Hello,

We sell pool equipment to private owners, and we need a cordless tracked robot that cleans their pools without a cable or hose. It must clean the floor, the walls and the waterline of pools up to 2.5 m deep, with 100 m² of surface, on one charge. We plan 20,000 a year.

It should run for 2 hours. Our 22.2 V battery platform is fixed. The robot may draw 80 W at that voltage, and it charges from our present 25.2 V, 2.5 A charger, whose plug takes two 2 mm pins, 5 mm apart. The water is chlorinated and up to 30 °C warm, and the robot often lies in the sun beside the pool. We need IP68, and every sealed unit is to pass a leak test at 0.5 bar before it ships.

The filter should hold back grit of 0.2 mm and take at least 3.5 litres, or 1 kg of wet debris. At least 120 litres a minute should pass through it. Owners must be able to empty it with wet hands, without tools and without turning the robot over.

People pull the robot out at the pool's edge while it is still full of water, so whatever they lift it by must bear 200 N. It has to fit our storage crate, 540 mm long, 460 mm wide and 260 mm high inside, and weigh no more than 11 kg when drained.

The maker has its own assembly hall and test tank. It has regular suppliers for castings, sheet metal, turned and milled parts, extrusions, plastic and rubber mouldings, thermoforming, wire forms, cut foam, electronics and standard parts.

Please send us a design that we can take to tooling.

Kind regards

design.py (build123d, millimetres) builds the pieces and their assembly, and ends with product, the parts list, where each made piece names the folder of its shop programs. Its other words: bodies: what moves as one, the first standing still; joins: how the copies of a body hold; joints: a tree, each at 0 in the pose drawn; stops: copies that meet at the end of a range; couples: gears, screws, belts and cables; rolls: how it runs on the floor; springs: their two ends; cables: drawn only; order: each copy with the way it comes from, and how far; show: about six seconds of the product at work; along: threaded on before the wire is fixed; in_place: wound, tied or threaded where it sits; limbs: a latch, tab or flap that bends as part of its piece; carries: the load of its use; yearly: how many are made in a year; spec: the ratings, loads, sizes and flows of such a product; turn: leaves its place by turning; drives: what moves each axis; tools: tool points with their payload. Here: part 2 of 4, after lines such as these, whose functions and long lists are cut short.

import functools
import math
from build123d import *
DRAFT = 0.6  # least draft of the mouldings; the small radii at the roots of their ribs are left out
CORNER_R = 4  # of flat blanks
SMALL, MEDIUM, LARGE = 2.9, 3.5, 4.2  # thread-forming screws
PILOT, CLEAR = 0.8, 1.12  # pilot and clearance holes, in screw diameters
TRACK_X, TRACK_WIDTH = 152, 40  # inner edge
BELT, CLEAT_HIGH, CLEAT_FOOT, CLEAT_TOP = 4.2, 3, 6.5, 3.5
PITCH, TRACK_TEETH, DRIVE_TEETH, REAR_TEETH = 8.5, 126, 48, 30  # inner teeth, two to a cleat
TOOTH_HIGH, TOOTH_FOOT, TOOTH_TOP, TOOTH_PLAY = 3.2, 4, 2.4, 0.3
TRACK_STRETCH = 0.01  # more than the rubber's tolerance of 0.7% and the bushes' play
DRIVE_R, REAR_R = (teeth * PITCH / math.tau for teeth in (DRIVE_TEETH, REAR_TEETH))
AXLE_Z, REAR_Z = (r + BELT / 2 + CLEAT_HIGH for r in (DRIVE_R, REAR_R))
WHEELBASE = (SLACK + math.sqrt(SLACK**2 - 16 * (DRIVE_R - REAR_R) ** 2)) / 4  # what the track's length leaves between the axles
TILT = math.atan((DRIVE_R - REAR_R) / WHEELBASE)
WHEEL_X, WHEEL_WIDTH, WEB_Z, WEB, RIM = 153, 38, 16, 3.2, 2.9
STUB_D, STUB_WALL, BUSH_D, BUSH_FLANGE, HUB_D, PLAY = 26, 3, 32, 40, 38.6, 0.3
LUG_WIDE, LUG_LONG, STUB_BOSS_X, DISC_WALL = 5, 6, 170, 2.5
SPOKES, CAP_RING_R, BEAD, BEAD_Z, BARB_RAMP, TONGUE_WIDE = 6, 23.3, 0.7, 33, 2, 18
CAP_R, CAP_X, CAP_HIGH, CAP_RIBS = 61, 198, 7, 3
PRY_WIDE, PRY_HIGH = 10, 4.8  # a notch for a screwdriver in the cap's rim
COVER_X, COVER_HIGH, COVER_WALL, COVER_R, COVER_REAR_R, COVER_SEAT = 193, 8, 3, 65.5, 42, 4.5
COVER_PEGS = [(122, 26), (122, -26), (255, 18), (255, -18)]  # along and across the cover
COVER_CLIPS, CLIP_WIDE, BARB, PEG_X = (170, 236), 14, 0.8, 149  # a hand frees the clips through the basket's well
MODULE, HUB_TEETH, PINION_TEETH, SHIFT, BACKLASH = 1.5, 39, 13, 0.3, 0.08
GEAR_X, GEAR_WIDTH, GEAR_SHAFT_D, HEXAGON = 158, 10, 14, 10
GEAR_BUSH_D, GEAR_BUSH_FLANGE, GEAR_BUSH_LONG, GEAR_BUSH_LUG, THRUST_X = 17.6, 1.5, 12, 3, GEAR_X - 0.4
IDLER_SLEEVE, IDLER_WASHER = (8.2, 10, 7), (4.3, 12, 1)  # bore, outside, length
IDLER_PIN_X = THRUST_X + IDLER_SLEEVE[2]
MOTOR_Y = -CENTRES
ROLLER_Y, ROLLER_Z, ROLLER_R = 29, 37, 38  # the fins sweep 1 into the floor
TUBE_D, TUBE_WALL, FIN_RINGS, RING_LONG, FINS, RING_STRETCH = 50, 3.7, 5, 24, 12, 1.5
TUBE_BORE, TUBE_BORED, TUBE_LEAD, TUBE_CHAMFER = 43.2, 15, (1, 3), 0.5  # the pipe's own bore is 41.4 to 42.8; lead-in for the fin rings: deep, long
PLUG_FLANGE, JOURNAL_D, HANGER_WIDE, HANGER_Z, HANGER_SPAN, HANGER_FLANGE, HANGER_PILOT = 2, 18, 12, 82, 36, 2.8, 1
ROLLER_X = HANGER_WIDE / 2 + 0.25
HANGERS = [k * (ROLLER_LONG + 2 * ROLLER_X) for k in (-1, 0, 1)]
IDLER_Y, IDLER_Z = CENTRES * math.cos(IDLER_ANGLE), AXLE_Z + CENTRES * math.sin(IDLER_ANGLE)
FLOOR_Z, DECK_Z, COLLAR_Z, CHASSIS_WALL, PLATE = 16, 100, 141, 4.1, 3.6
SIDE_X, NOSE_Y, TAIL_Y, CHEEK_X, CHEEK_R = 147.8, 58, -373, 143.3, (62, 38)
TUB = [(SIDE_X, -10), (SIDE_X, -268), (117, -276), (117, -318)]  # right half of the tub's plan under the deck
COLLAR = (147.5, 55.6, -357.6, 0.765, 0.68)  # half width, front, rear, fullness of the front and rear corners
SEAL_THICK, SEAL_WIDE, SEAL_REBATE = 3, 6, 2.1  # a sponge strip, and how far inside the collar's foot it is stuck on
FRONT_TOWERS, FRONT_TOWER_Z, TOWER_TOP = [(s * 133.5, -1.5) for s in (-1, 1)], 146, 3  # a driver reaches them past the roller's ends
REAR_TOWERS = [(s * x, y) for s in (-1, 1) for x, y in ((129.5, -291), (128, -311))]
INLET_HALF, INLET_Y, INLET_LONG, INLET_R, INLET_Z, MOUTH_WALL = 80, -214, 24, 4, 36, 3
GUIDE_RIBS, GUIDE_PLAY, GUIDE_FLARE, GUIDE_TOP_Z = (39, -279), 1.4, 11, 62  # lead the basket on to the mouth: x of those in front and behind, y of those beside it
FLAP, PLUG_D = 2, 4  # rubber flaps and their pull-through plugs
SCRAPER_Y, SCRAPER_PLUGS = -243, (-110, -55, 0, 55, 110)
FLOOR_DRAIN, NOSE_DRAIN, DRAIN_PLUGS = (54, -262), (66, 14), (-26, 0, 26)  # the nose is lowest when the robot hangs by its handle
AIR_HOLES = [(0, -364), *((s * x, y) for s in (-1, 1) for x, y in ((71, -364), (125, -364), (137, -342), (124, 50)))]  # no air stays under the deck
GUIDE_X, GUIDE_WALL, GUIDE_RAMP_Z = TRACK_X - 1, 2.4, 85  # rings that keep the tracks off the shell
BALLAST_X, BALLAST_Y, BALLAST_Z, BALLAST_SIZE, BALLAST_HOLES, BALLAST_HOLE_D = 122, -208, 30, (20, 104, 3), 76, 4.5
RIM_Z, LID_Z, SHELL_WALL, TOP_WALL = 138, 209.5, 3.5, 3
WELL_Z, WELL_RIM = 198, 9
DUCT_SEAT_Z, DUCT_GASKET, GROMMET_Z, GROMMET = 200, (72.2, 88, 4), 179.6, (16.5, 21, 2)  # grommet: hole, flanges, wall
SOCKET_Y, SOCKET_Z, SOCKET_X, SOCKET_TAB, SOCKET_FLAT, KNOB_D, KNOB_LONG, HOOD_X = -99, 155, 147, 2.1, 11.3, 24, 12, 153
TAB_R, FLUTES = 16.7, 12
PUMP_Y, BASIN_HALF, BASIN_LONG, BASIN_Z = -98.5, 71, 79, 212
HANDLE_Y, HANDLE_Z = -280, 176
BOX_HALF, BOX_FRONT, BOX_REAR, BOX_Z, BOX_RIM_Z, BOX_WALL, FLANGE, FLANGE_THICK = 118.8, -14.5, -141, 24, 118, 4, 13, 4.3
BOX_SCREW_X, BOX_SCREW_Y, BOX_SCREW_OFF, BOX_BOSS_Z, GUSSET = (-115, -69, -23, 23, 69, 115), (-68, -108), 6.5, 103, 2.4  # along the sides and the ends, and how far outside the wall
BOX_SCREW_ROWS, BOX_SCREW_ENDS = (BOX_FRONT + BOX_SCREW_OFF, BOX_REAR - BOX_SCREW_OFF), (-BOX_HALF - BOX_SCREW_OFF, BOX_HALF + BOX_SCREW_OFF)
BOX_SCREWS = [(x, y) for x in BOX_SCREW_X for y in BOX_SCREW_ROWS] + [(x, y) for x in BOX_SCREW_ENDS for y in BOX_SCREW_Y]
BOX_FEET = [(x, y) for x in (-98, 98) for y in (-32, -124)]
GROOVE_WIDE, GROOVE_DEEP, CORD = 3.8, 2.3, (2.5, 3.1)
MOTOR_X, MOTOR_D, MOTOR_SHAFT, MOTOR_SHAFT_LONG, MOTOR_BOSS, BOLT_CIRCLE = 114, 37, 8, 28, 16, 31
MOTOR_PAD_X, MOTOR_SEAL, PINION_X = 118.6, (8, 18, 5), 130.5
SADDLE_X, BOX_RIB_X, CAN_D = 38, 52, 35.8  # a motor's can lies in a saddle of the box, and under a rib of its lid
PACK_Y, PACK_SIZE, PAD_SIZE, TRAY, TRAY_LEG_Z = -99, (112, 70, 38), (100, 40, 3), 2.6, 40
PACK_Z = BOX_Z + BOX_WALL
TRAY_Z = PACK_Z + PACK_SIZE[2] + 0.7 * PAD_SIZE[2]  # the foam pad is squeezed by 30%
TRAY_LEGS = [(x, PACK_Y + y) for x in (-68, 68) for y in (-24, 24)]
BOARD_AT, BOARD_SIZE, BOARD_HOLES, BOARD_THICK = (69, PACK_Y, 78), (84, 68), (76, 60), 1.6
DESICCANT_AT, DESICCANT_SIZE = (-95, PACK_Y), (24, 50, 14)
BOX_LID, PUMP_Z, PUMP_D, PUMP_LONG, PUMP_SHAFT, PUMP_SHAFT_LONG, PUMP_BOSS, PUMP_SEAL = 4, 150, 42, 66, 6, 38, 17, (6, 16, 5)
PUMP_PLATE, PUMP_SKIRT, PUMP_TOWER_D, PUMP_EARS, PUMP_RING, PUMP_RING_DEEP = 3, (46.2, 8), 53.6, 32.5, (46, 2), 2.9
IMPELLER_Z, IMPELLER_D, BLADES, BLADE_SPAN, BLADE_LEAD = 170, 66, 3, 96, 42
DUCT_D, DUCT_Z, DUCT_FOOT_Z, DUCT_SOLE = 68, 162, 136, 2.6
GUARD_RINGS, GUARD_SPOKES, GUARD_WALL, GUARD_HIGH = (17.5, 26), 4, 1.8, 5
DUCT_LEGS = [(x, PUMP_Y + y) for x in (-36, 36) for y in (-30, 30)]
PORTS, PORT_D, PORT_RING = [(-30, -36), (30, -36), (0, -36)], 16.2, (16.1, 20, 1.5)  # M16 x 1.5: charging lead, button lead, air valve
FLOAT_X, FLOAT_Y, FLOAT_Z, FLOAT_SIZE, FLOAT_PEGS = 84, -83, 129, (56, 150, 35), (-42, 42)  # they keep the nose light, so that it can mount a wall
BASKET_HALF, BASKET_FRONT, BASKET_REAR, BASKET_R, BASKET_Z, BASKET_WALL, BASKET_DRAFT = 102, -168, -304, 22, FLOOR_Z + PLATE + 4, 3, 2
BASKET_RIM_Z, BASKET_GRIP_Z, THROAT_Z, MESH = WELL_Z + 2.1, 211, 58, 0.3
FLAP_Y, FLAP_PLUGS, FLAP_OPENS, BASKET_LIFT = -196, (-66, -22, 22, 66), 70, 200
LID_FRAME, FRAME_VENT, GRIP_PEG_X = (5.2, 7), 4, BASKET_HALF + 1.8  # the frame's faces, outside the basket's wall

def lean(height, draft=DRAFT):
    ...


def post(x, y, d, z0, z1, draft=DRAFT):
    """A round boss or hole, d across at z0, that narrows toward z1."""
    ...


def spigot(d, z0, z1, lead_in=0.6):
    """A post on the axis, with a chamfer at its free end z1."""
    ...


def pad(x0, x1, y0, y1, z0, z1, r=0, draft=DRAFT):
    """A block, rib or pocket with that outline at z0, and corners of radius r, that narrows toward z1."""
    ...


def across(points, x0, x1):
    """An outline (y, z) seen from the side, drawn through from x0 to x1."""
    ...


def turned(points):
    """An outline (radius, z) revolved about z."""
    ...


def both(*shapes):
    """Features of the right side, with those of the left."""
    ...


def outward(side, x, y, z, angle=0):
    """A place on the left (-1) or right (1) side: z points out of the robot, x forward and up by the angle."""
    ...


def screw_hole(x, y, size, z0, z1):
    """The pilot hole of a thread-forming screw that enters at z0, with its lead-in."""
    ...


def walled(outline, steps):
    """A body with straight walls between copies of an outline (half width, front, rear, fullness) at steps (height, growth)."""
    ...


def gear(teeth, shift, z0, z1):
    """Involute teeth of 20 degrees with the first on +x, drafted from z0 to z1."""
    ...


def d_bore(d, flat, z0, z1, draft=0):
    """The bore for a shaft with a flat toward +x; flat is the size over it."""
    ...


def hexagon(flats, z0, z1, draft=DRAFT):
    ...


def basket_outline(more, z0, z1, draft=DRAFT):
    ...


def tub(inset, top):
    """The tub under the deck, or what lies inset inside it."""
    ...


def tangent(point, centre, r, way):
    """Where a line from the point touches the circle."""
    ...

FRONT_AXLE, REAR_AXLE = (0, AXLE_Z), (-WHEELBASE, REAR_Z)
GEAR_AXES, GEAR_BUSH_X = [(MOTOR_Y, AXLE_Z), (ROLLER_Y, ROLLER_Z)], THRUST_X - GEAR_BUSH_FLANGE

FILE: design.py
def cheek_outline():
    (front, rear), nose, tail = CHEEK_R, (NOSE_Y, DECK_Z), (TAIL_Y, DECK_Z)
    chin, heel = (-60, FLOOR_Z + 1), (-300, FLOOR_Z + 1)
    with BuildSketch(Plane.YZ) as outline:
        with BuildLine():
            Polyline(tangent(tail, REAR_AXLE, rear, 1), tail, nose, tangent(nose, FRONT_AXLE, front, -1))
            ThreePointArc(tangent(nose, FRONT_AXLE, front, -1), (0, AXLE_Z - front), tangent(chin, FRONT_AXLE, front, 1))
            Polyline(tangent(chin, FRONT_AXLE, front, 1), chin, heel, tangent(heel, REAR_AXLE, rear, -1))
            ThreePointArc(tangent(heel, REAR_AXLE, rear, -1), (-WHEELBASE - rear, REAR_Z), tangent(tail, REAR_AXLE, rear, 1))
        make_face()
    return outline.sketch.face()


def between_sides():
    return pad(-SIDE_X, SIDE_X, 200, -600, DECK_Z, -80)


def on_cover(side, x):
    """A side cover's place: z points out of the robot, x from the large wheel to the small one."""
    return outward(side, x, *FRONT_AXLE, 180 + math.degrees(TILT))


STUB_END, WALL_X = WHEEL_X + WHEEL_WIDTH, SIDE_X - 2


def stub_axle():
    """Along z, which counts from the robot's middle; four slots key the bush and the retaining disc."""
    with BuildPart() as stub:
        add(post(0, 0, STUB_D, WALL_X, STUB_END))
        chamfer(stub.edges().group_by(Axis.Z)[-1], 0.5)
        add(post(0, 0, STUB_D - 2 * STUB_WALL + 0.4, STUB_END, SIDE_X), mode=Mode.SUBTRACT)
        add(post(0, 0, 9.6, WALL_X, STUB_BOSS_X))
        with PolarLocations(0, 4, 45):
            add(pad(4, 11, -1, 1, WALL_X, STUB_BOSS_X - 6))
        with PolarLocations(0, 4):
            add(pad(8, 15, -LUG_WIDE / 2 - 0.2, LUG_WIDE / 2 + 0.2, STUB_END, STUB_END - LUG_LONG), mode=Mode.SUBTRACT)
        add(screw_hole(0, 0, LARGE, STUB_BOSS_X, SIDE_X + 1), mode=Mode.SUBTRACT)
    return stub.part


def clip_window(along, way):
    return pad(along + 0.15 * way, along - 3.1 * way, -CLIP_WIDE / 2 - 0.3, CLIP_WIDE / 2 + 0.3, SIDE_X + 2, CHEEK_X - 2)


def side_holes():
    """The holes through the right side for the gears' bushes and the cover's clips."""
    holes = [outward(1, 0, y, z) * post(0, 0, GEAR_BUSH_D + PLAY, GEAR_X, CHEEK_X - 1.5) for y, z in GEAR_AXES]
    return holes + [on_cover(1, 0) * clip_window(along, way) for along, way in zip(COVER_CLIPS, (-1, 1))]


def towers(share):
    """The hollow towers that carry the shell (0), or their hollows (1)."""
    wall, foot = 2.5 * share, DECK_Z - 1 - PLATE * share
    front = [post(x, y, 15 - 2 * wall, foot, FRONT_TOWER_Z - TOWER_TOP * share, 0.7) for x, y in FRONT_TOWERS]
    return front + [post(x, y, 15.7 - 2 * wall, foot, HANDLE_Z - SHELL_WALL - TOWER_TOP * share, 0.7) for x, y in REAR_TOWERS]


def inlet(more, z0, z1, draft=DRAFT):
    return pad(-INLET_HALF - more, INLET_HALF + more, INLET_Y - INLET_LONG / 2 - more, INLET_Y + INLET_LONG / 2 + more, z0, z1, INLET_R + more, draft)


HANGER_SCREWS = [(x, ROLLER_Y + s * HANGER_SPAN / 2) for x in HANGERS for s in (-1, 1)]
BALLAST_SCREWS = [(s * BALLAST_X, BALLAST_Y + k * BALLAST_HOLES / 2) for s in (-1, 1) for k in (-1, 1)]
FOOT_D, FOOT_SEAT_Z, TAB_HALF = 17, BOX_Z - 3.2, TAB_R + 0.9
DRAINS = [Pos(s * x, y, z) * Rot(0, 0, turn) for (x, y), z, turn in ((FLOOR_DRAIN, FLOOR_Z, 0), (NOSE_DRAIN, DECK_Z - PLATE, 180)) for s in (-1, 1)]


def track_guide(r):
    return turned([(r - GUIDE_WALL, WALL_X), (r, WALL_X), (r - 0.1, GUIDE_X), (r - GUIDE_WALL + 0.1, GUIDE_X)])


def float_peg(x, y, foot, seat):
    """Hollow, and 0.5 over the float's hole."""
    return post(x, y, 10.5 + 2 * lean(seat - foot), foot, seat + 24).cut(post(x, y, 6.4, seat + 24, foot + 0.5))


def socket_hole(long):
    """With a flat, so that the cap can't turn the socket loose."""
    return outward(-1, SOCKET_X, SOCKET_Y, SOCKET_Z) * d_bore(12.2, SOCKET_FLAT + 0.2, -SOCKET_TAB - 1, long)


def collar_tongue(more=0):
    """The shell's seal is stuck round it."""
    return walled(COLLAR, [(COLLAR_Z, more - SEAL_REBATE), (COLLAR_Z + SEAL_WIDE, more - SEAL_REBATE - lean(SEAL_WIDE))])


def basket_guides():
    """Ribs whose ramps bring the basket's foot within 2 of its place before its throat meets the mouth."""
    less, foot, (x, y) = lean(BASKET_TOP_Z - INLET_Z - 4, BASKET_DRAFT) - GUIDE_PLAY, FLOOR_Z + PLATE - 1, GUIDE_RIBS
    ribs = []
    for at, angle, long in (((x, BASKET_FRONT - less), 0, 14), ((x, BASKET_REAR + less), 180, 16), ((BASKET_HALF - less, y), -90, 17)):
        ramp = across([(-0.3, foot), (long, foot), (long - 0.5, GUIDE_TOP_Z), (GUIDE_FLARE, GUIDE_TOP_Z), (0, INLET_Z + 4)], -2, 2)
        ribs.append(Pos(*at) * Rot(0, 0, angle) * (ramp & pad(-1.5, 1.5, -5, 25, foot, GUIDE_TOP_Z + 1)))
    return both(*ribs)


def make_chassis():
    inner_floor, under_deck = FLOOR_Z + PLATE, DECK_Z - PLATE
    with BuildPart() as chassis:
        # cheeks, deck and its two skirts, then the tub and the collar that the shell laps, with the tongue for its seal
        add(Solid.extrude(Pos(-150, 0, 0) * cheek_outline(), (300, 0, 0)))
        add(pad(-CHEEK_X - lean(DECK_Z), CHEEK_X + lean(DECK_Z), 100, -440, 0, DECK_Z + 1), mode=Mode.SUBTRACT)
        add(pad(-150, 150, NOSE_Y, TAIL_Y, under_deck, DECK_Z, 0, 0))
        add([pad(-150, 150, NOSE_Y, NOSE_Y - 3.4, DECK_Z, 80), pad(-150, 150, TAIL_Y, TAIL_Y + 3.9, DECK_Z, 34)])
        add(between_sides(), mode=Mode.INTERSECT)
        add(tub(0, DECK_Z))
        collar = walled(COLLAR, [(DECK_Z, 0), (COLLAR_Z, -0.45)]).fuse(collar_tongue())
        add(collar.cut(walled(COLLAR, [(DECK_Z - 1, -3.8), (COLLAR_Z + SEAL_WIDE + 1, -3.3)])))
        add(tub(CHASSIS_WALL, DECK_Z + 0.5), mode=Mode.SUBTRACT)
        # ribs ahead of the rear axles, under the rear deck and across the floor
        add(both(pad(116, CHEEK_X + 1.5, -353, -350, under_deck + 1, 30), *(pad(x - 1.5, x + 1.5, TUB[-1][1] + 2, TAIL_Y + 2, under_deck + 1, 40) for x in (36, 106))))
        add([pad(-half, half, y - 1.2, y + 1.2, inner_floor - 1, BOX_Z - 0.5) for half, y in ((145, -60), (145, -98), (145, -152), (114, -304))])
        # towers, bosses and the suction mouth, whose rim leads the basket's throat over it
        add(towers(0) + basket_guides())
        add([post(x, y, 8.4, under_deck + 1, HANGER_Z) for x, y in HANGER_SCREWS])
        add([post(x, y, FOOT_D, inner_floor - 1, BOX_Z) for x, y in BOX_FEET] + [post(x, y, 8, inner_floor - 1, BALLAST_Z) for x, y in BALLAST_SCREWS])
        add(inlet(MOUTH_WALL, inner_floor - 1, INLET_Z) & inlet(MOUTH_WALL + 4, inner_floor - 1, INLET_Z, 18))
        add(towers(1) + [post(x, y, 10.6, FLOOR_Z, FOOT_SEAT_Z) for x, y in BOX_FEET], mode=Mode.SUBTRACT)
        add([inlet(0, FLOOR_Z, INLET_Z + 1), inlet(2, FLOOR_Z, FLOOR_Z + 2.1, 45)], mode=Mode.SUBTRACT)
        add([post(x, y, CLEAR * LARGE, DECK_Z, HANDLE_Z, 0) for x, y in FRONT_TOWERS + REAR_TOWERS], mode=Mode.SUBTRACT)
        add([post(x, y, CLEAR * LARGE, FLOOR_Z, BOX_Z + 1, 0) for x, y in BOX_FEET], mode=Mode.SUBTRACT)
        add([screw_hole(x, y, MEDIUM, HANGER_Z, under_deck + 1) for x, y in HANGER_SCREWS], mode=Mode.SUBTRACT)
        add([screw_hole(x, y, MEDIUM, BALLAST_Z, FLOOR_Z + 2.5) for x, y in BALLAST_SCREWS], mode=Mode.SUBTRACT)
        # drain windows, holes for the plugs of flaps and scraper, and air holes
        drain = [pad(x - 10, x + 10, -9, -31, -1, PLATE + 0.2, 3) for x in (-24, 0, 24)] + [post(x, 0, PLUG_D + 0.1, -1, PLATE + 1, 0) for x in DRAIN_PLUGS]
        add([place * hole for place in DRAINS for hole in drain], mode=Mode.SUBTRACT)
        add([post(x, SCRAPER_Y, PLUG_D + 0.1, FLOOR_Z - 1, inner_floor + 1, 0) for x in SCRAPER_PLUGS], mode=Mode.SUBTRACT)
        add([post(x, y, 3, under_deck - 1, DECK_Z + 1) for x, y in AIR_HOLES], mode=Mode.SUBTRACT)
        # on each side: stub axles, collars for the gears, the idler's pin, spigots for the cover and guides for the track
        stub, bore, lug = stub_axle(), IDLER_SLEEVE[0] - 0.1, GEAR_BUSH_LUG / 2 + 0.15
        collar = post(0, 0, GEAR_BUSH_D + 5.4, WALL_X, GEAR_BUSH_X).cut(pad(0, 14, -lug, lug, GEAR_BUSH_X, GEAR_BUSH_X - GEAR_BUSH_LUG - 0.4))
        pin = post(0, 0, IDLER_SLEEVE[1] + 2.8, WALL_X, THRUST_X).fuse(spigot(bore, THRUST_X, IDLER_PIN_X - 0.2)).cut(screw_hole(0, 0, MEDIUM, IDLER_PIN_X - 0.2, SIDE_X))
        peg = post(0, 0, 12, WALL_X, PEG_X).fuse(spigot(7.3, PEG_X, PEG_X + 7)).cut(post(0, 0, 3.6, PEG_X + 7, SIDE_X - 1))
        features = [outward(1, 0, *axle) * stub for axle in (FRONT_AXLE, REAR_AXLE)] + [outward(1, 0, IDLER_Y, IDLER_Z) * pin]
        features += [outward(1, 0, *axis) * collar for axis in GEAR_AXES] + [on_cover(1, 0) * Pos(*at) * peg for at in COVER_PEGS]
        ramp = Plane((GUIDE_X, 0, GUIDE_RAMP_Z), z_dir=(DECK_Z - 1 - GUIDE_RAMP_Z, 0, GUIDE_X - WALL_X - 1))
        front, rear = (outward(1, 0, *axle) * track_guide(r - 0.3) for axle, r in zip((FRONT_AXLE, REAR_AXLE), CHEEK_R))
        add(both(*features, front.split(ramp, Keep.BOTTOM) & pad(0, GUIDE_X + 1, -80, 80, 0, DECK_Z - 1, 0, 0), rear))
        add(both(*side_holes()), mode=Mode.SUBTRACT)
        # the tab that holds the charging socket and shuts the shell's hood, and two ribs that take the push of the charger's plug
        with BuildSketch(Plane(outward(-1, SOCKET_X, SOCKET_Y, SOCKET_Z))):
            Circle(TAB_R)
            with Locations((0, (SOCKET_Z - COLLAR_Z + 3) / 2)):
                Trapezoid(2 * TAB_HALF, SOCKET_Z - COLLAR_Z + 3, 87, rotation=180)
        extrude(amount=-SOCKET_TAB)
        add([pad(0.4 - SOCKET_X, 13.4 - SOCKET_X, SOCKET_Y + y - 2, SOCKET_Y + y + 2, inner_floor - 1, SOCKET_Z, 0, 0.55) for y in (-11.2, 11.2)])
        add(socket_hole(1), mode=Mode.SUBTRACT)
        # the lead, with its plug moulded on and the nut threaded on it, drops through this slot before the socket is pushed home
        add(pad(-SOCKET_X - 1, SOCKET_TAB + 1 - SOCKET_X, SOCKET_Y - CABLE_D / 2 - 0.25, SOCKET_Y + CABLE_D / 2 + 0.25, SOCKET_Z + TAB_R + 1, SOCKET_Z), mode=Mode.SUBTRACT)
    return chassis.part


def make_shell_seal():
    """Drawn free; the shell squeezes it by 30%. Its ends butt on the socket's tab."""
    with BuildPart() as strip:
        add(collar_tongue(SEAL_THICK))
        add([collar_tongue(), pad(-SOCKET_X - 10, 10 - SOCKET_X, SOCKET_Y - TAB_HALF, SOCKET_Y + TAB_HALF, RIM_Z, SOCKET_Z, 0, 0)], mode=Mode.SUBTRACT)
    return strip.part


def teardrop(r0, r1, long):
    """Two circles, at the origin and at +x, joined by their tangents."""
    angle = math.acos((r0 - r1) / long)
    (x0, y0), (x1, y1) = ((x + r * math.cos(angle), r * math.sin(angle)) for x, r in ((0, r0), (long, r1)))
    with BuildSketch() as outline:
        with BuildLine():
            Line((x1, y1), (x0, y0))
            ThreePointArc((x0, y0), (-r0, 0), (x0, -y0))
            Line((x0, -y0), (x1, -y1))
            ThreePointArc((x1, -y1), (long + r1, 0), (x1, y1))
        make_face()
    return outline.sketch


AXLES_APART = math.hypot(WHEELBASE, DRIVE_R - REAR_R)


def along_track(s):
    """The place s along the track's middle layer, from under the large wheel rearward; y points out of the loop."""
    small = REAR_R * (math.pi - 2 * TILT)
    if s < WHEELBASE:
        return Location((-s, -DRIVE_R), 180)
    if s < WHEELBASE + small:
        angle, centre, r, on = -math.pi / 2 - (s - WHEELBASE) / REAR_R, (-WHEELBASE, REAR_R - DRIVE_R), REAR_R, 0
    elif s < 2 * WHEELBASE + small:
        angle, centre, r, on = math.pi / 2 + 2 * TILT, (-WHEELBASE, REAR_R - DRIVE_R), REAR_R, s - WHEELBASE - small
    else:
        angle, centre, r, on = -math.pi / 2 + (TRACK_TEETH * PITCH - s) / DRIVE_R, (0, 0), DRIVE_R, 0
    return Location(centre, math.degrees(angle) - 90) * Pos(on, r)


def make_track():
    """x forward and y up from the large wheel's axis, z across."""
    # drawn and moulded free, 11 shorter than the way round the wheels, so that it lies into them; stretched on, it has their pitch and 7 N in each run
    loop = lambda more: Rot(0, 0, 180 + math.degrees(TILT)) * teardrop(DRIVE_R + more, REAR_R + more, AXLES_APART)
    outside, inside, face = loop(BELT / 2), loop(-BELT / 2), BELT / 2
    with BuildPart() as track:
        with BuildSketch():
            add(outside)
            add(inside, mode=Mode.SUBTRACT)
            with Locations(*(along_track(k * PITCH) for k in range(0, TRACK_TEETH, 2))):
                Polygon((-CLEAT_FOOT / 2, face - 0.3), (CLEAT_FOOT / 2, face - 0.3), (CLEAT_TOP / 2, face + CLEAT_HIGH), (-CLEAT_TOP / 2, face + CLEAT_HIGH), align=None)
            with Locations(*(along_track(k * PITCH) for k in range(TRACK_TEETH))):
                Polygon((-TOOTH_TOP / 2, -face - TOOTH_HIGH), (TOOTH_TOP / 2, -face - TOOTH_HIGH), (TOOTH_FOOT / 2, 0.1 - face), (-TOOTH_FOOT / 2, 0.1 - face), align=None)
            scale(by=1 - TRACK_STRETCH, about=((DRIVE_R - WHEELBASE - REAR_R) / 2, -AXLE_Z, 0))
        extrude(amount=TRACK_WIDTH / 2, both=True)
    return track.part


WEB_MIDDLE = WEB_Z + WEB / 2


def bush_outside(x):
    return BUSH_D - 2 * lean(x - WHEEL_X)


def wheel(teeth, spokes_from):
    """Toothed rim, web, hub and spokes; z = 0 on the inner face, a groove on +x."""
    tip = teeth * PITCH / math.tau - BELT / 2
    root = tip - TOOTH_HIGH - TOOTH_PLAY
    outlines = []
    for z in (0, WEB_MIDDLE, WHEEL_WIDTH):
        less = lean(z - WEB_MIDDLE)
        top, foot = TOOTH_FOOT / 2 + TOOTH_PLAY + less, TOOTH_TOP / 2 + TOOTH_PLAY / 2 + less
        groove = [(tip - less, -top), (root - less, -foot), (root - less, foot), (tip - less, top)]
        outlines.append(Wire.make_polygon([Vector(math.sqrt(r * r - y * y), y, z).rotate(Axis.Z, 360 * k / teeth) for k in range(teeth) for r, y in groove]))
    with BuildPart() as blank:
        add(Solid.make_loft(outlines, ruled=True))
        bore = 2 * (root - RIM) + 0.2
        add([post(0, 0, bore, 0, WEB_Z), post(0, 0, bore, WHEEL_WIDTH, WEB_Z + WEB)], mode=Mode.SUBTRACT)
        add([post(0, 0, HUB_D, WEB_MIDDLE, z) for z in (0, WHEEL_WIDTH)])
        with PolarLocations(0, SPOKES, 30):
            add(pad(spokes_from, root - 1.5, -1.2, 1.2, WEB_MIDDLE, WHEEL_WIDTH - 8))
        add([post(0, 0, BUSH_D + PLAY, 0, WHEEL_WIDTH), post(0, 0, BUSH_D + PLAY + 1.2, 0, 0.7, 45)], mode=Mode.SUBTRACT)
    return blank.part


def make_drive_wheel():
    r, web = CAP_RING_R, WEB_Z + WEB
    with BuildPart() as drive:
        add(wheel(DRIVE_TEETH, r + 1))
        teeth = gear(HUB_TEETH, -SHIFT, WEB_Z, GEAR_X - WHEEL_X)
        add(teeth.cut(post(0, 0, 47.6, 0, WEB_Z + 1)))  # hub gear
        # the cap snaps under two ledges in this ring, which are moulded through slots in the web; four ribs key it
        top, strip = BEAD_Z + 3, lambda wide: pad(-r - 1, r + 1, -wide / 2, wide / 2, WEB_Z, BEAD_Z + 4)
        add(turned([(r - 0.15, web - 1), (r + 2.8, web - 1), (r + 2.6, top), (r + 0.1, top)]))
        add(turned([(r - BEAD, BEAD_Z), (r + 1, BEAD_Z), (r + 1, top), (r + 0.3, top), (r - BEAD + 0.05, BEAD_Z + 0.8)]) & strip(TONGUE_WIDE + 2))
        add(turned([(r - 3.2, WEB_Z), (r + 0.25, WEB_Z), (r + 0.07, BEAD_Z), (r - 3, BEAD_Z)]) & strip(TONGUE_WIDE + 3), mode=Mode.SUBTRACT)
        add(both(*(pad(TONGUE_WIDE / 2 + 0.4, TONGUE_WIDE / 2 + 2.2, k * (HUB_D / 2 - 4.5), k * (r - 0.5), web - 1, web + 7) for k in (-1, 1))))
        with PolarLocations(DRIVE_R - 13.5, 2 * SPOKES, 15):
            add(post(0, 0, 8, WEB_Z, web, 0), mode=Mode.SUBTRACT)  # sand washes out
    return drive.part


def make_rear_wheel():
    return wheel(REAR_TEETH, HUB_D / 2 - 1.5)


BUSH_X, BUSH_END = WHEEL_X - 3.4, STUB_END + 0.4


def make_wheel_bush():
    """z = 0 on the flange's inner face."""
    long = BUSH_END - BUSH_X
    with BuildPart() as bush:
        add(post(0, 0, BUSH_FLANGE, 0, 3))
        add(post(0, 0, bush_outside(BUSH_X), 0, long))
        chamfer(bush.edges().group_by(Axis.Z)[-1], 0.5)
        bore = STUB_D + 0.15 - 2 * lean(BUSH_X - WALL_X)
        add([post(0, 0, bore, 0, long), post(0, 0, bore + 1.2, 0, 0.7, 45)], mode=Mode.SUBTRACT)
        with PolarLocations(0, 2):
            add(pad(STUB_D / 2 - STUB_WALL + 0.3, STUB_D / 2 + 1, -LUG_WIDE / 2, LUG_WIDE / 2, long, STUB_END - LUG_LONG - BUSH_X))
    return bush.part


def make_gear_bush():
    """z = 0 on the end of the chassis's collar, in whose slot the lug lies; the gear runs on the flange and keeps it in."""
    with BuildPart() as bush:
        add([post(0, 0, GEAR_BUSH_D + 3.4, 0, GEAR_BUSH_FLANGE), spigot(GEAR_BUSH_D, 0, -GEAR_BUSH_LONG, 0.4)])
        add(pad(GEAR_BUSH_D / 2 - 1, GEAR_BUSH_D / 2 + 1.5, -GEAR_BUSH_LUG / 2, GEAR_BUSH_LUG / 2, 0, -GEAR_BUSH_LUG))
        bore = GEAR_SHAFT_D + 0.2 + PLAY
        add([post(0, 0, bore, GEAR_BUSH_FLANGE, -GEAR_BUSH_LONG), post(0, 0, bore + 1, GEAR_BUSH_FLANGE, GEAR_BUSH_FLANGE - 0.6, 45)], mode=Mode.SUBTRACT)
    return bush.part


def make_retaining_disc():
    """z = 0 where it bears on the stub's boss."""
    high = BUSH_END - STUB_BOSS_X
    with BuildPart() as disc:
        add([post(0, 0, HUB_D - 0.6, high, high + DISC_WALL), post(0, 0, 16.6, high, 0)])
        with PolarLocations(0, 2, 90):
            add(pad(7, STUB_D / 2 - 0.7, -LUG_WIDE / 2 + 0.1, LUG_WIDE / 2 - 0.1, high, high - LUG_LONG + 0.5))
        add([post(0, 0, 11.6, high + DISC_WALL, DISC_WALL), post(0, 0, CLEAR * LARGE, 0, 3, 0)], mode=Mode.SUBTRACT)
    return disc.part


def cap_ridge(wide, top):
    sections = [(22, wide / 4, 3, top - 2.4), (26, wide / 2, 2.6, top), (53, wide / 2, 2.6, top), (57, wide / 3, 4.6, top)]  # radius, half width, foot, top
    return Solid.make_loft([Wire.make_polygon([(r, -half, foot), (r, half, foot), (r, wide / 8, z), (r, -wide / 8, z)]) for r, half, foot, z in sections], ruled=True)


SLEEVE_END, BARB_Z = WHEEL_X + WEB_Z + WEB + 0.1 - CAP_X, WHEEL_X + BEAD_Z - CAP_X


def pry_notch():
    return pad(-PRY_WIDE / 2, PRY_WIDE / 2, CAP_R - 3.5, CAP_R + 1, -1, PRY_HIGH)

def make_wheel_cap():
    r = CAP_RING_R - BEAD - 0.05
    with BuildPart() as cap:
        with BuildSketch(Plane.XZ):
            with BuildLine():
                Polyline((CAP_R - 7.5, 3.2), (0, CAP_HIGH - 1.4), (0, CAP_HIGH - 3.9), (CAP_R - 7, 0.7))
                Polyline((CAP_R - 7, 0.7), (CAP_R - 4.4, 4), (CAP_R - 2.8, 4), (CAP_R - 2.5, 0), (CAP_R, 0), (CAP_R - 0.1, CAP_HIGH - 2.8))
                ThreePointArc((CAP_R - 0.1, CAP_HIGH - 2.8), (CAP_R - 2.8, CAP_HIGH), (CAP_R - 5.2, CAP_HIGH - 1.2))
                Line((CAP_R - 5.2, CAP_HIGH - 1.2), (CAP_R - 7.5, 3.2))
            make_face()
        revolve(axis=Axis.Z)
        with PolarLocations(0, CAP_RIBS):
            add(cap_ridge(10, CAP_HIGH - 0.3))
            add(across([(-2.2, 0), (2.2, 0), (0.5, CAP_HIGH - 2.9), (-0.5, CAP_HIGH - 2.9)], 29, 53), mode=Mode.SUBTRACT)  # hollow behind
        add(pry_notch(), mode=Mode.SUBTRACT)
        # two tongues snap into the wheel's ring, and let go over their ramps when the cap is prised off; two plain ones centre it and stand on the web
        sprung = [(r - 1.8, BARB_Z - BARB_RAMP - 3), (r - 2, 2.6), (r + BEAD + 0.1, 2.6), (r + BEAD, -1), (r, BARB_Z + 2)]
        sprung += [(r - 0.05, BARB_Z), (r + BEAD - 0.05, BARB_Z - BARB_RAMP), (r + BEAD - 0.1, BARB_Z - BARB_RAMP - 0.5), (r - 0.5, BARB_Z - BARB_RAMP - 3)]
        plain = [(r - 1.2, SLEEVE_END), (r - 1.5, 2.6), (r + BEAD, 2.6), (r + 0.35, SLEEVE_END)]
        strip = pad(-40, 40, -TONGUE_WIDE / 2, TONGUE_WIDE / 2, 3, SLEEVE_END - 1)
        add([turned(sprung) & strip, turned(plain) & Rot(0, 0, 90) * strip])
    return cap.part


def cover_body(inset):
    outline = Pos(0, 0, -inset / 4) * teardrop(COVER_R - inset, COVER_REAR_R - inset, AXLES_APART)
    with BuildPart() as body:
        extrude(outline, amount=COVER_HIGH - 0.75 * inset, dir=(0, 0, 1), taper=1)
        fillet(body.faces().sort_by(Axis.Z)[-1].edges(), 6.5 - inset)
        add(post(0, 0, 2 * (CAP_R + 0.7 + inset), COVER_HIGH + 1, COVER_SEAT - inset, 1), mode=Mode.SUBTRACT)
    return body.part


def clip_catch(along):
    """Where a clip's barb lies behind the chassis's wall, in the cover's z."""
    return SIDE_X - CHASSIS_WALL - lean(DECK_Z - AXLE_Z + along * math.sin(TILT) + CLIP_WIDE / 2) - 0.05 - COVER_X


def make_side_cover():
    """The same piece on both sides; z = 0 on its rim, x toward the small wheel."""
    roof = COVER_HIGH - COVER_WALL / 2
    with BuildPart() as cover:
        add(cover_body(0))
        add(cover_body(COVER_WALL), mode=Mode.SUBTRACT)
        add(post(0, 0, 2 * CAP_RING_R + 8, 0, COVER_HIGH, 0), mode=Mode.SUBTRACT)
        # four posts, two clips and the ribs between them
        add([post(x, y, 12, roof, PEG_X - COVER_X) for x, y in COVER_PEGS])
        add([pad(80, 310, y - 0.8, y + 0.8, roof, -3) for y in (-9.6, 9.6)] + [pad(x - 0.8, x + 0.8, -9.6, 9.6, roof, -2) for x in (110, 145, 203, 270)])
        for along, way in zip(COVER_CLIPS, (-1, 1)):
            catch, tip = clip_catch(along), BARB + 0.15
            with BuildPart(mode=Mode.PRIVATE) as clip:
                with BuildSketch(Plane.XZ):
                    arm = [(1.3, roof), (0, catch), (tip, catch), (tip - 0.05, catch - 0.8), (-0.8, catch - 5), (-1.8, catch - 5), (-2.5, roof)]
                    Polygon(*[(along + way * x, z) for x, z in arm[::-way]], align=None)
                extrude(amount=CLIP_WIDE, both=True)
                add(pad(along - 9, along + 9, -CLIP_WIDE / 2 - 0.4, CLIP_WIDE / 2 + 0.4, roof, catch - 6), mode=Mode.INTERSECT)
            add(clip.part)
        add([post(x, y, 7.6, PEG_X - COVER_X, COVER_HIGH - COVER_WALL - 0.2) for x, y in COVER_PEGS], mode=Mode.SUBTRACT)
        add([post(x, y, 8.8, PEG_X - COVER_X, PEG_X - COVER_X + 0.7, 45) for x, y in COVER_PEGS], mode=Mode.SUBTRACT)
    return cover.part


GEAR_NOSE = WHEEL_X + WEB_Z - 0.5 - GEAR_X  # a thrust face: the wheel's web keeps the gear in


def small_gear(shaft_end):
    """Teeth from z = 0 outward, on a hollow shaft that reaches in through the chassis."""
    with BuildPart() as blank:
        add(gear(PINION_TEETH, SHIFT, 0, GEAR_WIDTH))
        add([post(0, 0, GEAR_SHAFT_D + 0.2, 0, shaft_end), post(0, 0, GEAR_SHAFT_D, GEAR_WIDTH, GEAR_NOSE)])
        add(post(0, 0, 10.4, GEAR_NOSE, 2), mode=Mode.SUBTRACT)
    return blank.part


def make_pinion():
    end, shaft = PINION_X - GEAR_X, MOTOR_X + MOTOR_SHAFT_LONG - GEAR_X
    with BuildPart() as pinion:
        add(small_gear(end))
        chamfer(pinion.edges().group_by(Axis.Z)[0], 0.5)
        # it slides on the motor's flat, so that the chassis's bush takes the teeth's side load
        add([d_bore(MOTOR_SHAFT + 0.4, MOTOR_SHAFT - 0.6, end, shaft + 0.4, DRAFT), post(0, 0, MOTOR_SHAFT + 1.2, end, end + 0.5, 45)], mode=Mode.SUBTRACT)
        add(post(0, 0, 8.4, 2, shaft + 2.8), mode=Mode.SUBTRACT)
    return pinion.part


def make_idler_gear():
    with BuildPart() as idler:
        add(gear(PINION_TEETH, SHIFT, 0, GEAR_WIDTH))
        add([post(0, 0, IDLER_SLEEVE[1] + PLAY, 0, GEAR_WIDTH), post(0, 0, IDLER_SLEEVE[1] + PLAY + 0.8, 0, 0.5, 45)], mode=Mode.SUBTRACT)
        add(post(0, 0, IDLER_WASHER[1] + 0.7, GEAR_WIDTH, IDLER_PIN_X - GEAR_X - 0.2), mode=Mode.SUBTRACT)
    return idler.part


PLUG_DEEP = 14
SOCKET_END_X = HANGERS[-1] - 0.2
DRIVER_END_X = SOCKET_END_X - PLUG_DEEP - 4


def make_roller_gear():
    shoulder, end = SOCKET_END_X + 0.4 - GEAR_X, DRIVER_END_X - GEAR_X
    with BuildPart() as driver:
        add(small_gear(shoulder))
        add(hexagon(HEXAGON, shoulder, end) & turned([(0, end), (HEXAGON / 2 - 1.2, end), (HEXAGON, end + 10), (HEXAGON, shoulder), (0, shoulder)]))
        add([post(0, 0, 8.4, 2, shoulder + 3), post(0, 0, 5, shoulder + 3, end + 2.5)], mode=Mode.SUBTRACT)
    return driver.part


def make_roller_tube():
    """Bored at each end for its plug."""
    (deep, long), r, bore, far = TUBE_LEAD, TUBE_D / 2, TUBE_BORE / 2, FIN_RINGS * RING_LONG
    end = [(r - TUBE_WALL, TUBE_BORED), (bore, TUBE_BORED), (bore, TUBE_CHAMFER), (bore + TUBE_CHAMFER, 0), (r - deep, 0), (r, long)]
    with BuildPart() as tube:
        add(turned(end + [(x, far - z) for x, z in reversed(end)]))
    return tube.part


def make_roller_plug():
    """z = 0 on the tube's end, the journal toward +z."""
    bore, end = TUBE_BORE, PLUG_FLANGE + ROLLER_X - 0.2
    with BuildPart() as plug:
        add(post(0, 0, TUBE_D + 5, 0, PLUG_FLANGE))
        add(spigot(bore - 0.1, 0, -PLUG_DEEP).cut(post(0, 0, bore - 4.6, -PLUG_DEEP, 0)))
        add([spigot(JOURNAL_D, 0, end), post(0, 0, JOURNAL_D - 1.4, 0, -PLUG_DEEP)])
        with PolarLocations(0, 6, 30):
            add(pad(7, bore / 2 - 1, -0.8, 0.8, 0, 3 - PLUG_DEEP))
        add([hexagon(HEXAGON + 0.2, end, -PLUG_DEEP), post(0, 0, HEXAGON + 3, end, end - 1.6, 45)], mode=Mode.SUBTRACT)
        with PolarLocations(17, 6):
            Cylinder(2, 3 * PLUG_FLANGE, mode=Mode.SUBTRACT)  # the tube floods
    return plug.part


def make_fin_ring():
    """Stretched 3% over the tube; the fins stop short of its end, so that they work as separate blades."""
    hub = TUBE_D / 2 + 3.2
    with BuildPart() as ring:
        add(post(0, 0, 2 * hub, 0, RING_LONG, 0))
        with BuildSketch():
            with PolarLocations(0, FINS):
                Polygon((hub - 1, -1.4), (ROLLER_R, -0.6), (ROLLER_R, 0.6), (hub - 1, 1.4), align=None)
        extrude(amount=RING_LONG - 1.5)
        add([post(0, 0, TUBE_D - RING_STRETCH, 0, RING_LONG, 0), post(0, 0, TUBE_D + 0.1, 0, 1, 45)], mode=Mode.SUBTRACT)
    return ring.part


def hanger_holes():
    """Each screw's hole, and the counterbore that pilots on the chassis's boss."""
    top = HANGER_Z - ROLLER_Z
    hole = post(0, 0, CLEAR * MEDIUM, -HANGER_FLANGE - 1, 0, 0).fuse(post(0, 0, 8.25, 0, HANGER_PILOT, 0), post(0, 0, 9.05, HANGER_PILOT, HANGER_PILOT - 0.5, 45))
    return [Pos(side * HANGER_SPAN / 2, top, 0) * Rot(-90, 0, 0) * hole for side in (-1, 1)]


def make_roller_hanger():
    """About the roller's axis, y up."""
    top, half, bore = HANGER_Z - ROLLER_Z, HANGER_WIDE / 2, JOURNAL_D + PLAY + 0.15
    with BuildPart() as hanger:
        for end in (-half, half):
            add(post(0, 0, JOURNAL_D + 6.6, 0, end))
            add(pad(-HANGER_SPAN / 2 - 6, HANGER_SPAN / 2 + 6, top - HANGER_FLANGE, top + HANGER_PILOT, 0, end))
            add(both(pad(6, 9, 7.5, top - 1, 0, end)))
        add(pad(-7, 7, 9, top - 1, -1.4, 1.4, 0, 0))
        for end in (-half, half):
            add([post(0, 0, bore, end, 0), post(0, 0, bore + 1, end, 0.9 * end, 45)], mode=Mode.SUBTRACT)
        add(hanger_holes(), mode=Mode.SUBTRACT)
    return hanger.part


def flap(half, front, rear, plugs, grip):
    """A rubber sheet under z = 0, with a row of plugs that are pulled through a wall grip thick."""
    with BuildPart() as sheet:
        add(pad(-half, half, front, rear, -FLAP, 0, 3, 0))
        with Locations(*((x, 0) for x in plugs)):
            add(turned([(0, 0), (PLUG_D / 2, 0), (PLUG_D / 2, grip), (PLUG_D / 2 + 0.8, grip), (PLUG_D / 2 + 0.8, grip + 0.6), (1, grip + 3.4), (0, grip + 3.4)]))
    return sheet.part


def make_drain_flap():
    return flap(38, 6, -36, DRAIN_PLUGS, PLATE)


def make_inlet_flap():
    return flap(INLET_HALF + 5, 6, -37, FLAP_PLUGS, BASKET_WALL)


def make_scraper():
    with BuildPart() as scraper:
        add(flap(136, 6, -9, SCRAPER_PLUGS, PLATE))
        add(across([(-4.5, -1), (-7.5, -1), (-7, 2 - FLOOR_Z), (-5.8, 2 - FLOOR_Z)], -133, 133))
    return scraper.part


def make_ballast_plate():
    with BuildPart() as plate:  # the flooded robot displaces 8.6 litres; two of these leave it 2 N heavy (1 N until the last small bubbles are out), and it sinks upright
        with BuildSketch():
            RectangleRounded(*BALLAST_SIZE[:2], CORNER_R)
            with GridLocations(0, BALLAST_HOLES, 1, 2):
                Circle(BALLAST_HOLE_D / 2, mode=Mode.SUBTRACT)
        extrude(amount=BALLAST_SIZE[2])
    return plate.part




def box_outline(more, z0, z1, draft=DRAFT):
    return pad(-BOX_HALF - more, BOX_HALF + more, BOX_FRONT + more, BOX_REAR - more, z0, z1, 7 + more, draft)


def box_ring(wide, z0, z1, draft=0):
    """The gasket's path, over the outer face of the box's wall."""
    middle = 0.4
    return box_outline(middle + wide / 2, z0, z1, draft).cut(box_outline(middle - wide / 2 + lean(z1 - z0, draft), z1, z0, draft))


MOTOR_BOLTS = [(BOLT_CIRCLE / 2 * math.cos(a), BOLT_CIRCLE / 2 * math.sin(a)) for a in (math.radians(45 + 90 * k) for k in range(4))]
PUMP_BOLTS = [(s * BOLT_CIRCLE / 2, 0) for s in (-1, 1)]
PUMP_SCREWS = [(PUMP_EARS * math.cos(a), PUMP_Y + PUMP_EARS * math.sin(a)) for a in (math.radians(45 + 90 * k) for k in range(4))]
MOTOR_SEAL_X, PUMP_SEAL_Z, PUMP_PAD_Z = MOTOR_PAD_X + 0.7, PUMP_Z + 3.3, PUMP_Z + PUMP_PLATE
SEAL_BOSS_X = MOTOR_SEAL_X + 2 * MOTOR_SEAL[2] + 0.4


def motor_holes():
    """For a gearmotor's spigot and screws, and for two lip seals with grease between them, which are pressed in to a shoulder."""
    outside = MOTOR_SEAL[1]
    holes = [post(0, 0, MOTOR_BOSS + 0.1, MOTOR_X - 0.5, MOTOR_SEAL_X, 0), post(0, 0, outside - 0.2, MOTOR_SEAL_X, SEAL_BOSS_X, 0), post(0, 0, outside + 0.7, SEAL_BOSS_X, SEAL_BOSS_X - 0.8, 30)]
    holes += [post(x, y, 3.3, MOTOR_X - 0.5, MOTOR_SEAL_X, 0) for x, y in MOTOR_BOLTS]
    return [outward(1, 0, MOTOR_Y, AXLE_Z) * hole for hole in holes]


def round_can(rib):
    return both(rib.cut(outward(1, 0, MOTOR_Y, AXLE_Z) * post(0, 0, CAN_D + 0.2, 0, MOTOR_X, 0)))


def foot_pilots():
    """Under the box, with lead-ins: a ring round the chassis's left front foot, and two fences before and behind the right one."""
    r = FOOT_D / 2 + 0.05
    section = [(r - 0.03, BOX_Z + 1), (r, BOX_Z - 1.8), (r + 1, BOX_Z - 3), (r + 2.4, BOX_Z - 3), (r + 2.5, BOX_Z + 1)]
    fence = across(section, -9, 9) & pad(-7, 7, 0, 2 * r, BOX_Z + 1, BOX_Z - 4)
    return [Pos(*BOX_FEET[0]) * turned(section), *(Pos(*BOX_FEET[2]) * Rot(0, 0, turn) * fence for turn in (0, 180))]


def make_box():
    thin = BOX_RIM_Z - FLANGE_THICK + 0.45
    with BuildPart() as box:
        add([box_outline(0, BOX_RIM_Z, BOX_Z), box_outline(FLANGE, BOX_RIM_Z, thin), box_outline(FLANGE - 0.05, thin, thin - 0.45, 88)])
        # a gusset ties each of the lid's bosses to the wall, under the gasket's groove
        add([post(x, y, 8, thin + 1, BOX_BOSS_Z) for x, y in BOX_SCREWS])
        add([pad(x - GUSSET / 2, x + GUSSET / 2, *BOX_SCREW_ROWS, thin + 1, BOX_BOSS_Z) for x in BOX_SCREW_X])
        add([pad(*BOX_SCREW_ENDS, y - GUSSET / 2, y + GUSSET / 2, thin + 1, BOX_BOSS_Z) for y in BOX_SCREW_Y])
        add([box_outline(-BOX_WALL, BOX_RIM_Z, PACK_Z), box_ring(GROOVE_WIDE, BOX_RIM_Z, BOX_RIM_Z - GROOVE_DEEP, 2)], mode=Mode.SUBTRACT)
        # seats of the gearmotors: two flat ribs and a saddle inside, a pad and the seals' boss outside
        add(round_can(pad(SADDLE_X - 1.3, SADDLE_X + 1.3, BOX_FRONT - 2.5, MOTOR_Y - 15, PACK_Z - 1, AXLE_Z - 13)))
        rib = MOTOR_BOLTS[0][0]
        add(both(*(pad(MOTOR_X, BOX_HALF - 2.5, MOTOR_Y + y - 3, MOTOR_Y + y + 3, PACK_Z - 1, AXLE_Z + rib + 4, 0, 0) for y in (-rib, rib))))
        seat = post(0, 0, BOLT_CIRCLE + 8, BOX_HALF - 2.5, MOTOR_PAD_X).fuse(post(0, 0, MOTOR_SEAL[1] + 5.2, MOTOR_PAD_X, SEAL_BOSS_X))
        add(both(outward(1, 0, MOTOR_Y, AXLE_Z) * seat))
        add(both(*motor_holes()), mode=Mode.SUBTRACT)
        # pilots on the two front feet put the motors in line with the chassis's bushes
        add(foot_pilots())
        # fences round the battery, and blind bosses for the chassis's and the bracket's screws
        half, long = PACK_SIZE[0] / 2 + 0.3, PACK_SIZE[1] / 2 + 0.3
        fences = [(half, half + 2.2, PACK_Y - 14, PACK_Y + 14), (16, 46, PACK_Y + long, PACK_Y + long + 2.2), *((x - 1.1, x + 1.1, PACK_Y - long, BOX_REAR + 2.5) for x in (16, 46))]
        add(both(*(pad(*fence, PACK_Z - 1, PACK_Z + 10) for fence in fences)))
        add([post(x, y, 9.4, PACK_Z - 1, BOX_Z + 20) for x, y in BOX_FEET] + [post(x, y, 8, PACK_Z - 1, TRAY_LEG_Z) for x, y in TRAY_LEGS])
        add([screw_hole(x, y, LARGE, BOX_Z, BOX_Z + 17) for x, y in BOX_FEET] + [screw_hole(x, y, MEDIUM, TRAY_LEG_Z, PACK_Z) for x, y in TRAY_LEGS], mode=Mode.SUBTRACT)
        add([screw_hole(x, y, MEDIUM, BOX_RIM_Z, BOX_RIM_Z - 13) for x, y in BOX_SCREWS], mode=Mode.SUBTRACT)
    return box.part


def make_box_gasket():
    """Drawn free; the lid squeezes it by a quarter."""
    with BuildPart() as gasket:
        add(box_ring(CORD[0], 0, CORD[1]))
        fillet(gasket.edges().filter_by(Axis.Z, reverse=True), 1.1)
    return gasket.part


BOX_TOP_Z = BOX_RIM_Z + BOX_LID


def make_box_lid():
    with BuildPart() as lid:
        add(box_outline(FLANGE, BOX_RIM_Z, BOX_TOP_Z))
        # ribs against the water's pressure, the pump's tower, bosses for its flange and the duct, pegs for the floats, and ribs over the gearmotors
        foot = BOX_TOP_Z - 1
        add(box_outline(1, foot, FLOAT_Z).cut(box_outline(-1.4, FLOAT_Z + 1, foot)))
        add(both(*(pad(x - 1.2, x + 1.2, BOX_FRONT - 0.2, BOX_REAR + 0.2, foot, FLOAT_Z) for x in (BOX_RIB_X, FLOAT_X))))
        add([pad(-BOX_HALF + 0.2, BOX_HALF - 0.2, y - 1.2, y + 1.2, foot, FLOAT_Z) for y in (-56, PUMP_Y)])
        add([post(0, PUMP_Y, PUMP_TOWER_D + 0.6, foot, PUMP_Z), *(post(x, y, 8, foot, PUMP_Z) for x, y in PUMP_SCREWS)])
        with Locations((0, PUMP_Y)), PolarLocations(0, 4, 45):
            add(pad(PUMP_TOWER_D / 2 - 1.5, PUMP_EARS, -1.3, 1.3, foot, PUMP_Z - 1))
        add(round_can(pad(BOX_RIB_X - 1.4, BOX_RIB_X + 1.4, MOTOR_Y - 9, MOTOR_Y + 9, BOX_RIM_Z + 1, AXLE_Z + 16.5)))
        add([post(x, y, 8, foot, DUCT_FOOT_Z) for x, y in DUCT_LEGS])
        add(both(*(float_peg(FLOAT_X, FLOAT_Y + y, foot, FLOAT_Z) for y in FLOAT_PEGS)))
        seat = PUMP_SKIRT[0] + 1.6 * PUMP_RING[1]  # squeezes the O-ring by a fifth
        add([post(0, PUMP_Y, PUMP_SKIRT[0] + 0.9, BOX_RIM_Z, PUMP_Z), post(0, PUMP_Y, seat, PUMP_Z, PUMP_Z - PUMP_RING_DEEP, 0), post(0, PUMP_Y, seat + 0.6, PUMP_Z, PUMP_Z - 0.6, 30)], mode=Mode.SUBTRACT)
        add([screw_hole(x, y, MEDIUM, PUMP_Z, BOX_TOP_Z + 1) for x, y in PUMP_SCREWS], mode=Mode.SUBTRACT)
        add(both(*(post(FLOAT_X, FLOAT_Y + y, 6.4, FLOAT_Z + 24, BOX_TOP_Z - 0.5) for y in FLOAT_PEGS)), mode=Mode.SUBTRACT)
        add([screw_hole(x, y, MEDIUM, DUCT_FOOT_Z, BOX_TOP_Z - 0.5) for x, y in DUCT_LEGS], mode=Mode.SUBTRACT)
        add([post(x, y, CLEAR * MEDIUM, BOX_RIM_Z, BOX_TOP_Z, 0) for x, y in BOX_SCREWS], mode=Mode.SUBTRACT)
        add([post(x, y, PORT_D, BOX_RIM_Z, BOX_TOP_Z, 0) for x, y in PORTS], mode=Mode.SUBTRACT)
    return lid.part


def make_pump_flange():
    """z = 0 on the motor's face, which is bedded in heat paste: the pumped water carries its 16 W off, and its can stays near 55 C in a pool of 30.
    Two lip seals with grease between them go in from the dry side, under a roof that keeps sand off them; the motor's spigot holds them in."""
    (skirt, deep), (_, outside, wide) = PUMP_SKIRT, PUMP_SEAL
    seat = PUMP_SEAL_Z - PUMP_Z
    roof = seat + 2 * wide
    with BuildPart() as flange:
        add([post(0, 0, PUMP_TOWER_D, 0, PUMP_PLATE), spigot(skirt, 0, -deep), post(0, 0, outside + 4.4, PUMP_PLATE, roof + 1.5)])
        with PolarLocations(0, 4, 45):
            add(pad(PUMP_TOWER_D / 2 - 6, PUMP_EARS + 4.2, -4.2, 4.2, 0, PUMP_PLATE, 4))
            add(post(PUMP_EARS, 0, CLEAR * MEDIUM, 0, PUMP_PLATE, 0), mode=Mode.SUBTRACT)
        add([post(0, 0, PUMP_D + 0.4, -deep, 0), post(0, 0, PUMP_BOSS + 0.1, 0, seat - 0.2, 0), post(0, 0, outside + 0.4, seat - 0.2, seat + 0.4, 30)], mode=Mode.SUBTRACT)
        add([post(0, 0, outside - 0.2, 0, roof, 0), post(0, 0, PUMP_SHAFT + 0.6, roof, roof + 2, 0)], mode=Mode.SUBTRACT)
        add([post(x, y, 3.3, 0, PUMP_PLATE, 0) for x, y in PUMP_BOLTS], mode=Mode.SUBTRACT)
    return flange.part


BOARD_SCREWS = [(BOARD_AT[0] + s * BOARD_HOLES[0] / 2, BOARD_AT[1] + k * BOARD_HOLES[1] / 2) for s in (-1, 1) for k in (-1, 1)]


def make_battery_bracket():
    top, (x0, y0), (wide, long, _) = TRAY_Z + TRAY, DESICCANT_AT, DESICCANT_SIZE
    with BuildPart() as bracket:
        add(pad(-112.5, 112.5, PACK_Y - 36.5, PACK_Y + 36.5, TRAY_Z, top, 4))
        add([pad(-78, 60, PACK_Y + y - 0.9, PACK_Y + y + 0.9, top - 1, top + 3.5) for y in (-33, -14, 14, 33)])
        add([post(x, y, 13.4, TRAY_Z + 1, TRAY_LEG_Z) for x, y in TRAY_LEGS] + [post(x, y, 6.4, top - 1, BOARD_AT[2]) for x, y in BOARD_SCREWS])
        pocket = lambda more, z0, z1: pad(x0 - wide / 2 - more, x0 + wide / 2 + more, y0 - long / 2 - more, y0 + long / 2 + more, z0, z1, 3 + more)
        add(pocket(2, top - 1, top + 12).cut(pocket(0, top + 13, top - 2)))
        add([post(x, y, 8.8, top + 0.1, TRAY_LEG_Z + TRAY) for x, y in TRAY_LEGS], mode=Mode.SUBTRACT)
        add([post(x, y, CLEAR * MEDIUM, TRAY_LEG_Z, TRAY_LEG_Z + 3, 0) for x, y in TRAY_LEGS], mode=Mode.SUBTRACT)
        add([screw_hole(x, y, SMALL, BOARD_AT[2], TRAY_Z) for x, y in BOARD_SCREWS], mode=Mode.SUBTRACT)
    return bracket.part


def make_battery_pad():
    with BuildPart() as foam:
        with BuildSketch():
            RectangleRounded(*PAD_SIZE[:2], CORNER_R)
        extrude(amount=PAD_SIZE[2])
    return foam.part


def make_main_board():
    with BuildPart() as board:
        with BuildSketch():
            Rectangle(*BOARD_SIZE)
            with GridLocations(*BOARD_HOLES, 2, 2):
                Circle(1.6, mode=Mode.SUBTRACT)
        extrude(amount=BOARD_THICK)
    return board.part


def blade(section):
    """A helical strip that rises clockwise; section gives its outline (radius, z) from the height of its middle."""
    outlines = []
    for k in range(7):
        angle = BLADE_SPAN * k / 6
        outlines.append(Wire.make_polygon([Vector(r, 0, z).rotate(Axis.Z, -angle) for r, z in section(3 + BLADE_LEAD * angle / 360)]))
    return Solid.make_loft(outlines)


IMPELLER_HUB, HUB_FOOT, SEAT, SHAFT_END = 13.6, -3, 7.5, PUMP_Z + PUMP_SHAFT_LONG - IMPELLER_Z


def make_impeller():
    """Under each blade the hub is drafted the other way."""
    r, tip, seat = IMPELLER_HUB / 2, IMPELLER_D / 2, SHAFT_END - SEAT
    section = lambda z: [(r - 1.5, HUB_FOOT + 0.4), (r + 0.25, HUB_FOOT + 1.2 + z / 20), (r + 0.3 + lean(z), z - 1.9), (tip, z - 0.9), (tip, z + 0.9), (r - 1.5, z + 1.9)]
    with BuildPart() as impeller:
        add(turned([(0, HUB_FOOT), (r, HUB_FOOT), (r - 0.3, SHAFT_END + 1), (r - 2, SHAFT_END + 3), (0, SHAFT_END + 3)]))
        with PolarLocations(0, BLADES):
            add(blade(section))
        bore = [post(0, 0, PUMP_SHAFT + 1.2, HUB_FOOT, HUB_FOOT + 0.5, 45), post(0, 0, PUMP_SHAFT + 0.5, HUB_FOOT, seat), d_bore(PUMP_SHAFT + 0.16, PUMP_SHAFT - 0.34, seat, SHAFT_END, DRAFT)]
        add([*bore, post(0, 0, 3.3, SHAFT_END, SHAFT_END + 3, 0)], mode=Mode.SUBTRACT)
    return impeller.part


def make_duct():
    """z = 0 under its flange, about the pump's axis."""
    r, throat, top, foot = DUCT_D / 2, IMPELLER_Z - DUCT_Z, BASIN_Z - TOP_WALL - 0.2 - DUCT_Z, DUCT_FOOT_Z - DUCT_Z
    legs = [(x, y - PUMP_Y) for x, y in DUCT_LEGS]
    with BuildPart() as duct:
        add(pad(-45, 45, -44, 44, 0, 2.8, 10))
        add(turned([(0, 1), (r + 6.5, 1), (r + 6.5, 2.8), (r + 4.2, 5), (r + 3.3, throat + 1), (r + 2.85, top - 1.6), (r + 1.8, top), (0, top)]))
        add([post(x, y, 13, 1, foot) for x, y in legs])
        add(turned([(0, -0.01), (r + 6, -0.01), (r + 2.6, 1.2), (r + 0.7, 3), (r, GUARD_HIGH), (r + 0.45, top), (0, top)]), mode=Mode.SUBTRACT)  # bell mouth and throat
        # a guard with gaps of 7 keeps fingers in the basket's well, and leads, out of the impeller
        add([post(0, 0, 2 * ring + GUARD_WALL, GUARD_HIGH, 0).cut(post(0, 0, 2 * ring - GUARD_WALL, 0, GUARD_HIGH)) for ring in GUARD_RINGS])
        with PolarLocations(0, GUARD_SPOKES):
            add(pad(GUARD_RINGS[0], r + 3.5, -GUARD_WALL / 2, GUARD_WALL / 2, GUARD_HIGH, 0))
        add([post(x, y, 8.4, 3, foot + DUCT_SOLE) for x, y in legs] + [post(x, y, CLEAR * MEDIUM, foot, foot + 3, 0) for x, y in legs], mode=Mode.SUBTRACT)
    return duct.part


def make_duct_gasket():
    """Hugs the duct; the panel's collar squeezes it by 30% against the shell's deck."""
    return washer(*DUCT_GASKET)


def make_float():
    wide, long, high = FLOAT_SIZE
    with BuildPart() as block:
        add(pad(-wide / 2, wide / 2, -long / 2, long / 2, 0, high, 8, 1.5))
        fillet(block.faces().sort_by(Axis.Z)[-1].edges(), 4)
        add([post(0, y, 10, 0, 28, 1) for y in FLOAT_PEGS], mode=Mode.SUBTRACT)  # pushed on two pegs, under the shell's deck
    return block.part


BASKET_Y, BASKET_TOP_Z = (BASKET_FRONT + BASKET_REAR) / 2, BASKET_RIM_Z + BASKET_WALL
WINDOW_ROWS = [(BASKET_Z + 13, 112), (117, 189)]
WINDOWS_ACROSS, WINDOWS_ALONG = [(-76, -41), (-37, -2), (2, 37), (41, 76)], [(-43, -2), (2, 43)]


def basket_body(inset, z0, z1=BASKET_TOP_Z):
    return basket_outline(-inset - lean(BASKET_TOP_Z - z1, BASKET_DRAFT), z1, z0, BASKET_DRAFT)


def throat(more, z1):
    return pad(-INLET_HALF - 4.2 - more, INLET_HALF + 4.2 + more, FLAP_Y + 5.8 + more, INLET_Y - INLET_LONG / 2 - 5.8 - more, BASKET_Z, z1, 3 + more)


def make_basket():
    with BuildPart() as basket:
        add([basket_body(0, BASKET_Z), basket_outline(WELL_RIM - 0.6, BASKET_TOP_Z, BASKET_RIM_Z)])
        add(basket_body(BASKET_WALL, BASKET_Z + BASKET_WALL), mode=Mode.SUBTRACT)
        add([pad(x0, x1, 0, TAIL_Y, z0, z1, 0, 0) for x0, x1 in WINDOWS_ACROSS for z0, z1 in WINDOW_ROWS], mode=Mode.SUBTRACT)
        add([pad(-150, 150, BASKET_Y + y0, BASKET_Y + y1, z0, z1, 0, 0) for y0, y1 in WINDOWS_ALONG for z0, z1 in WINDOW_ROWS], mode=Mode.SUBTRACT)
        # the throat stands over the chassis's suction mouth, and the flap lies on it
        add(throat(BASKET_WALL, THROAT_Z))
        add([throat(0, THROAT_Z - BASKET_WALL), inlet(0, THROAT_Z - 4, THROAT_Z + 1, 0)], mode=Mode.SUBTRACT)
        add([post(x, FLAP_Y, PLUG_D + 0.1, THROAT_Z - 4, THROAT_Z + 1, 0) for x in FLAP_PLUGS], mode=Mode.SUBTRACT)
        add(both(post(GRIP_PEG_X, BASKET_Y, 3.2, BASKET_RIM_Z, BASKET_TOP_Z, 0)), mode=Mode.SUBTRACT)
    return basket.part
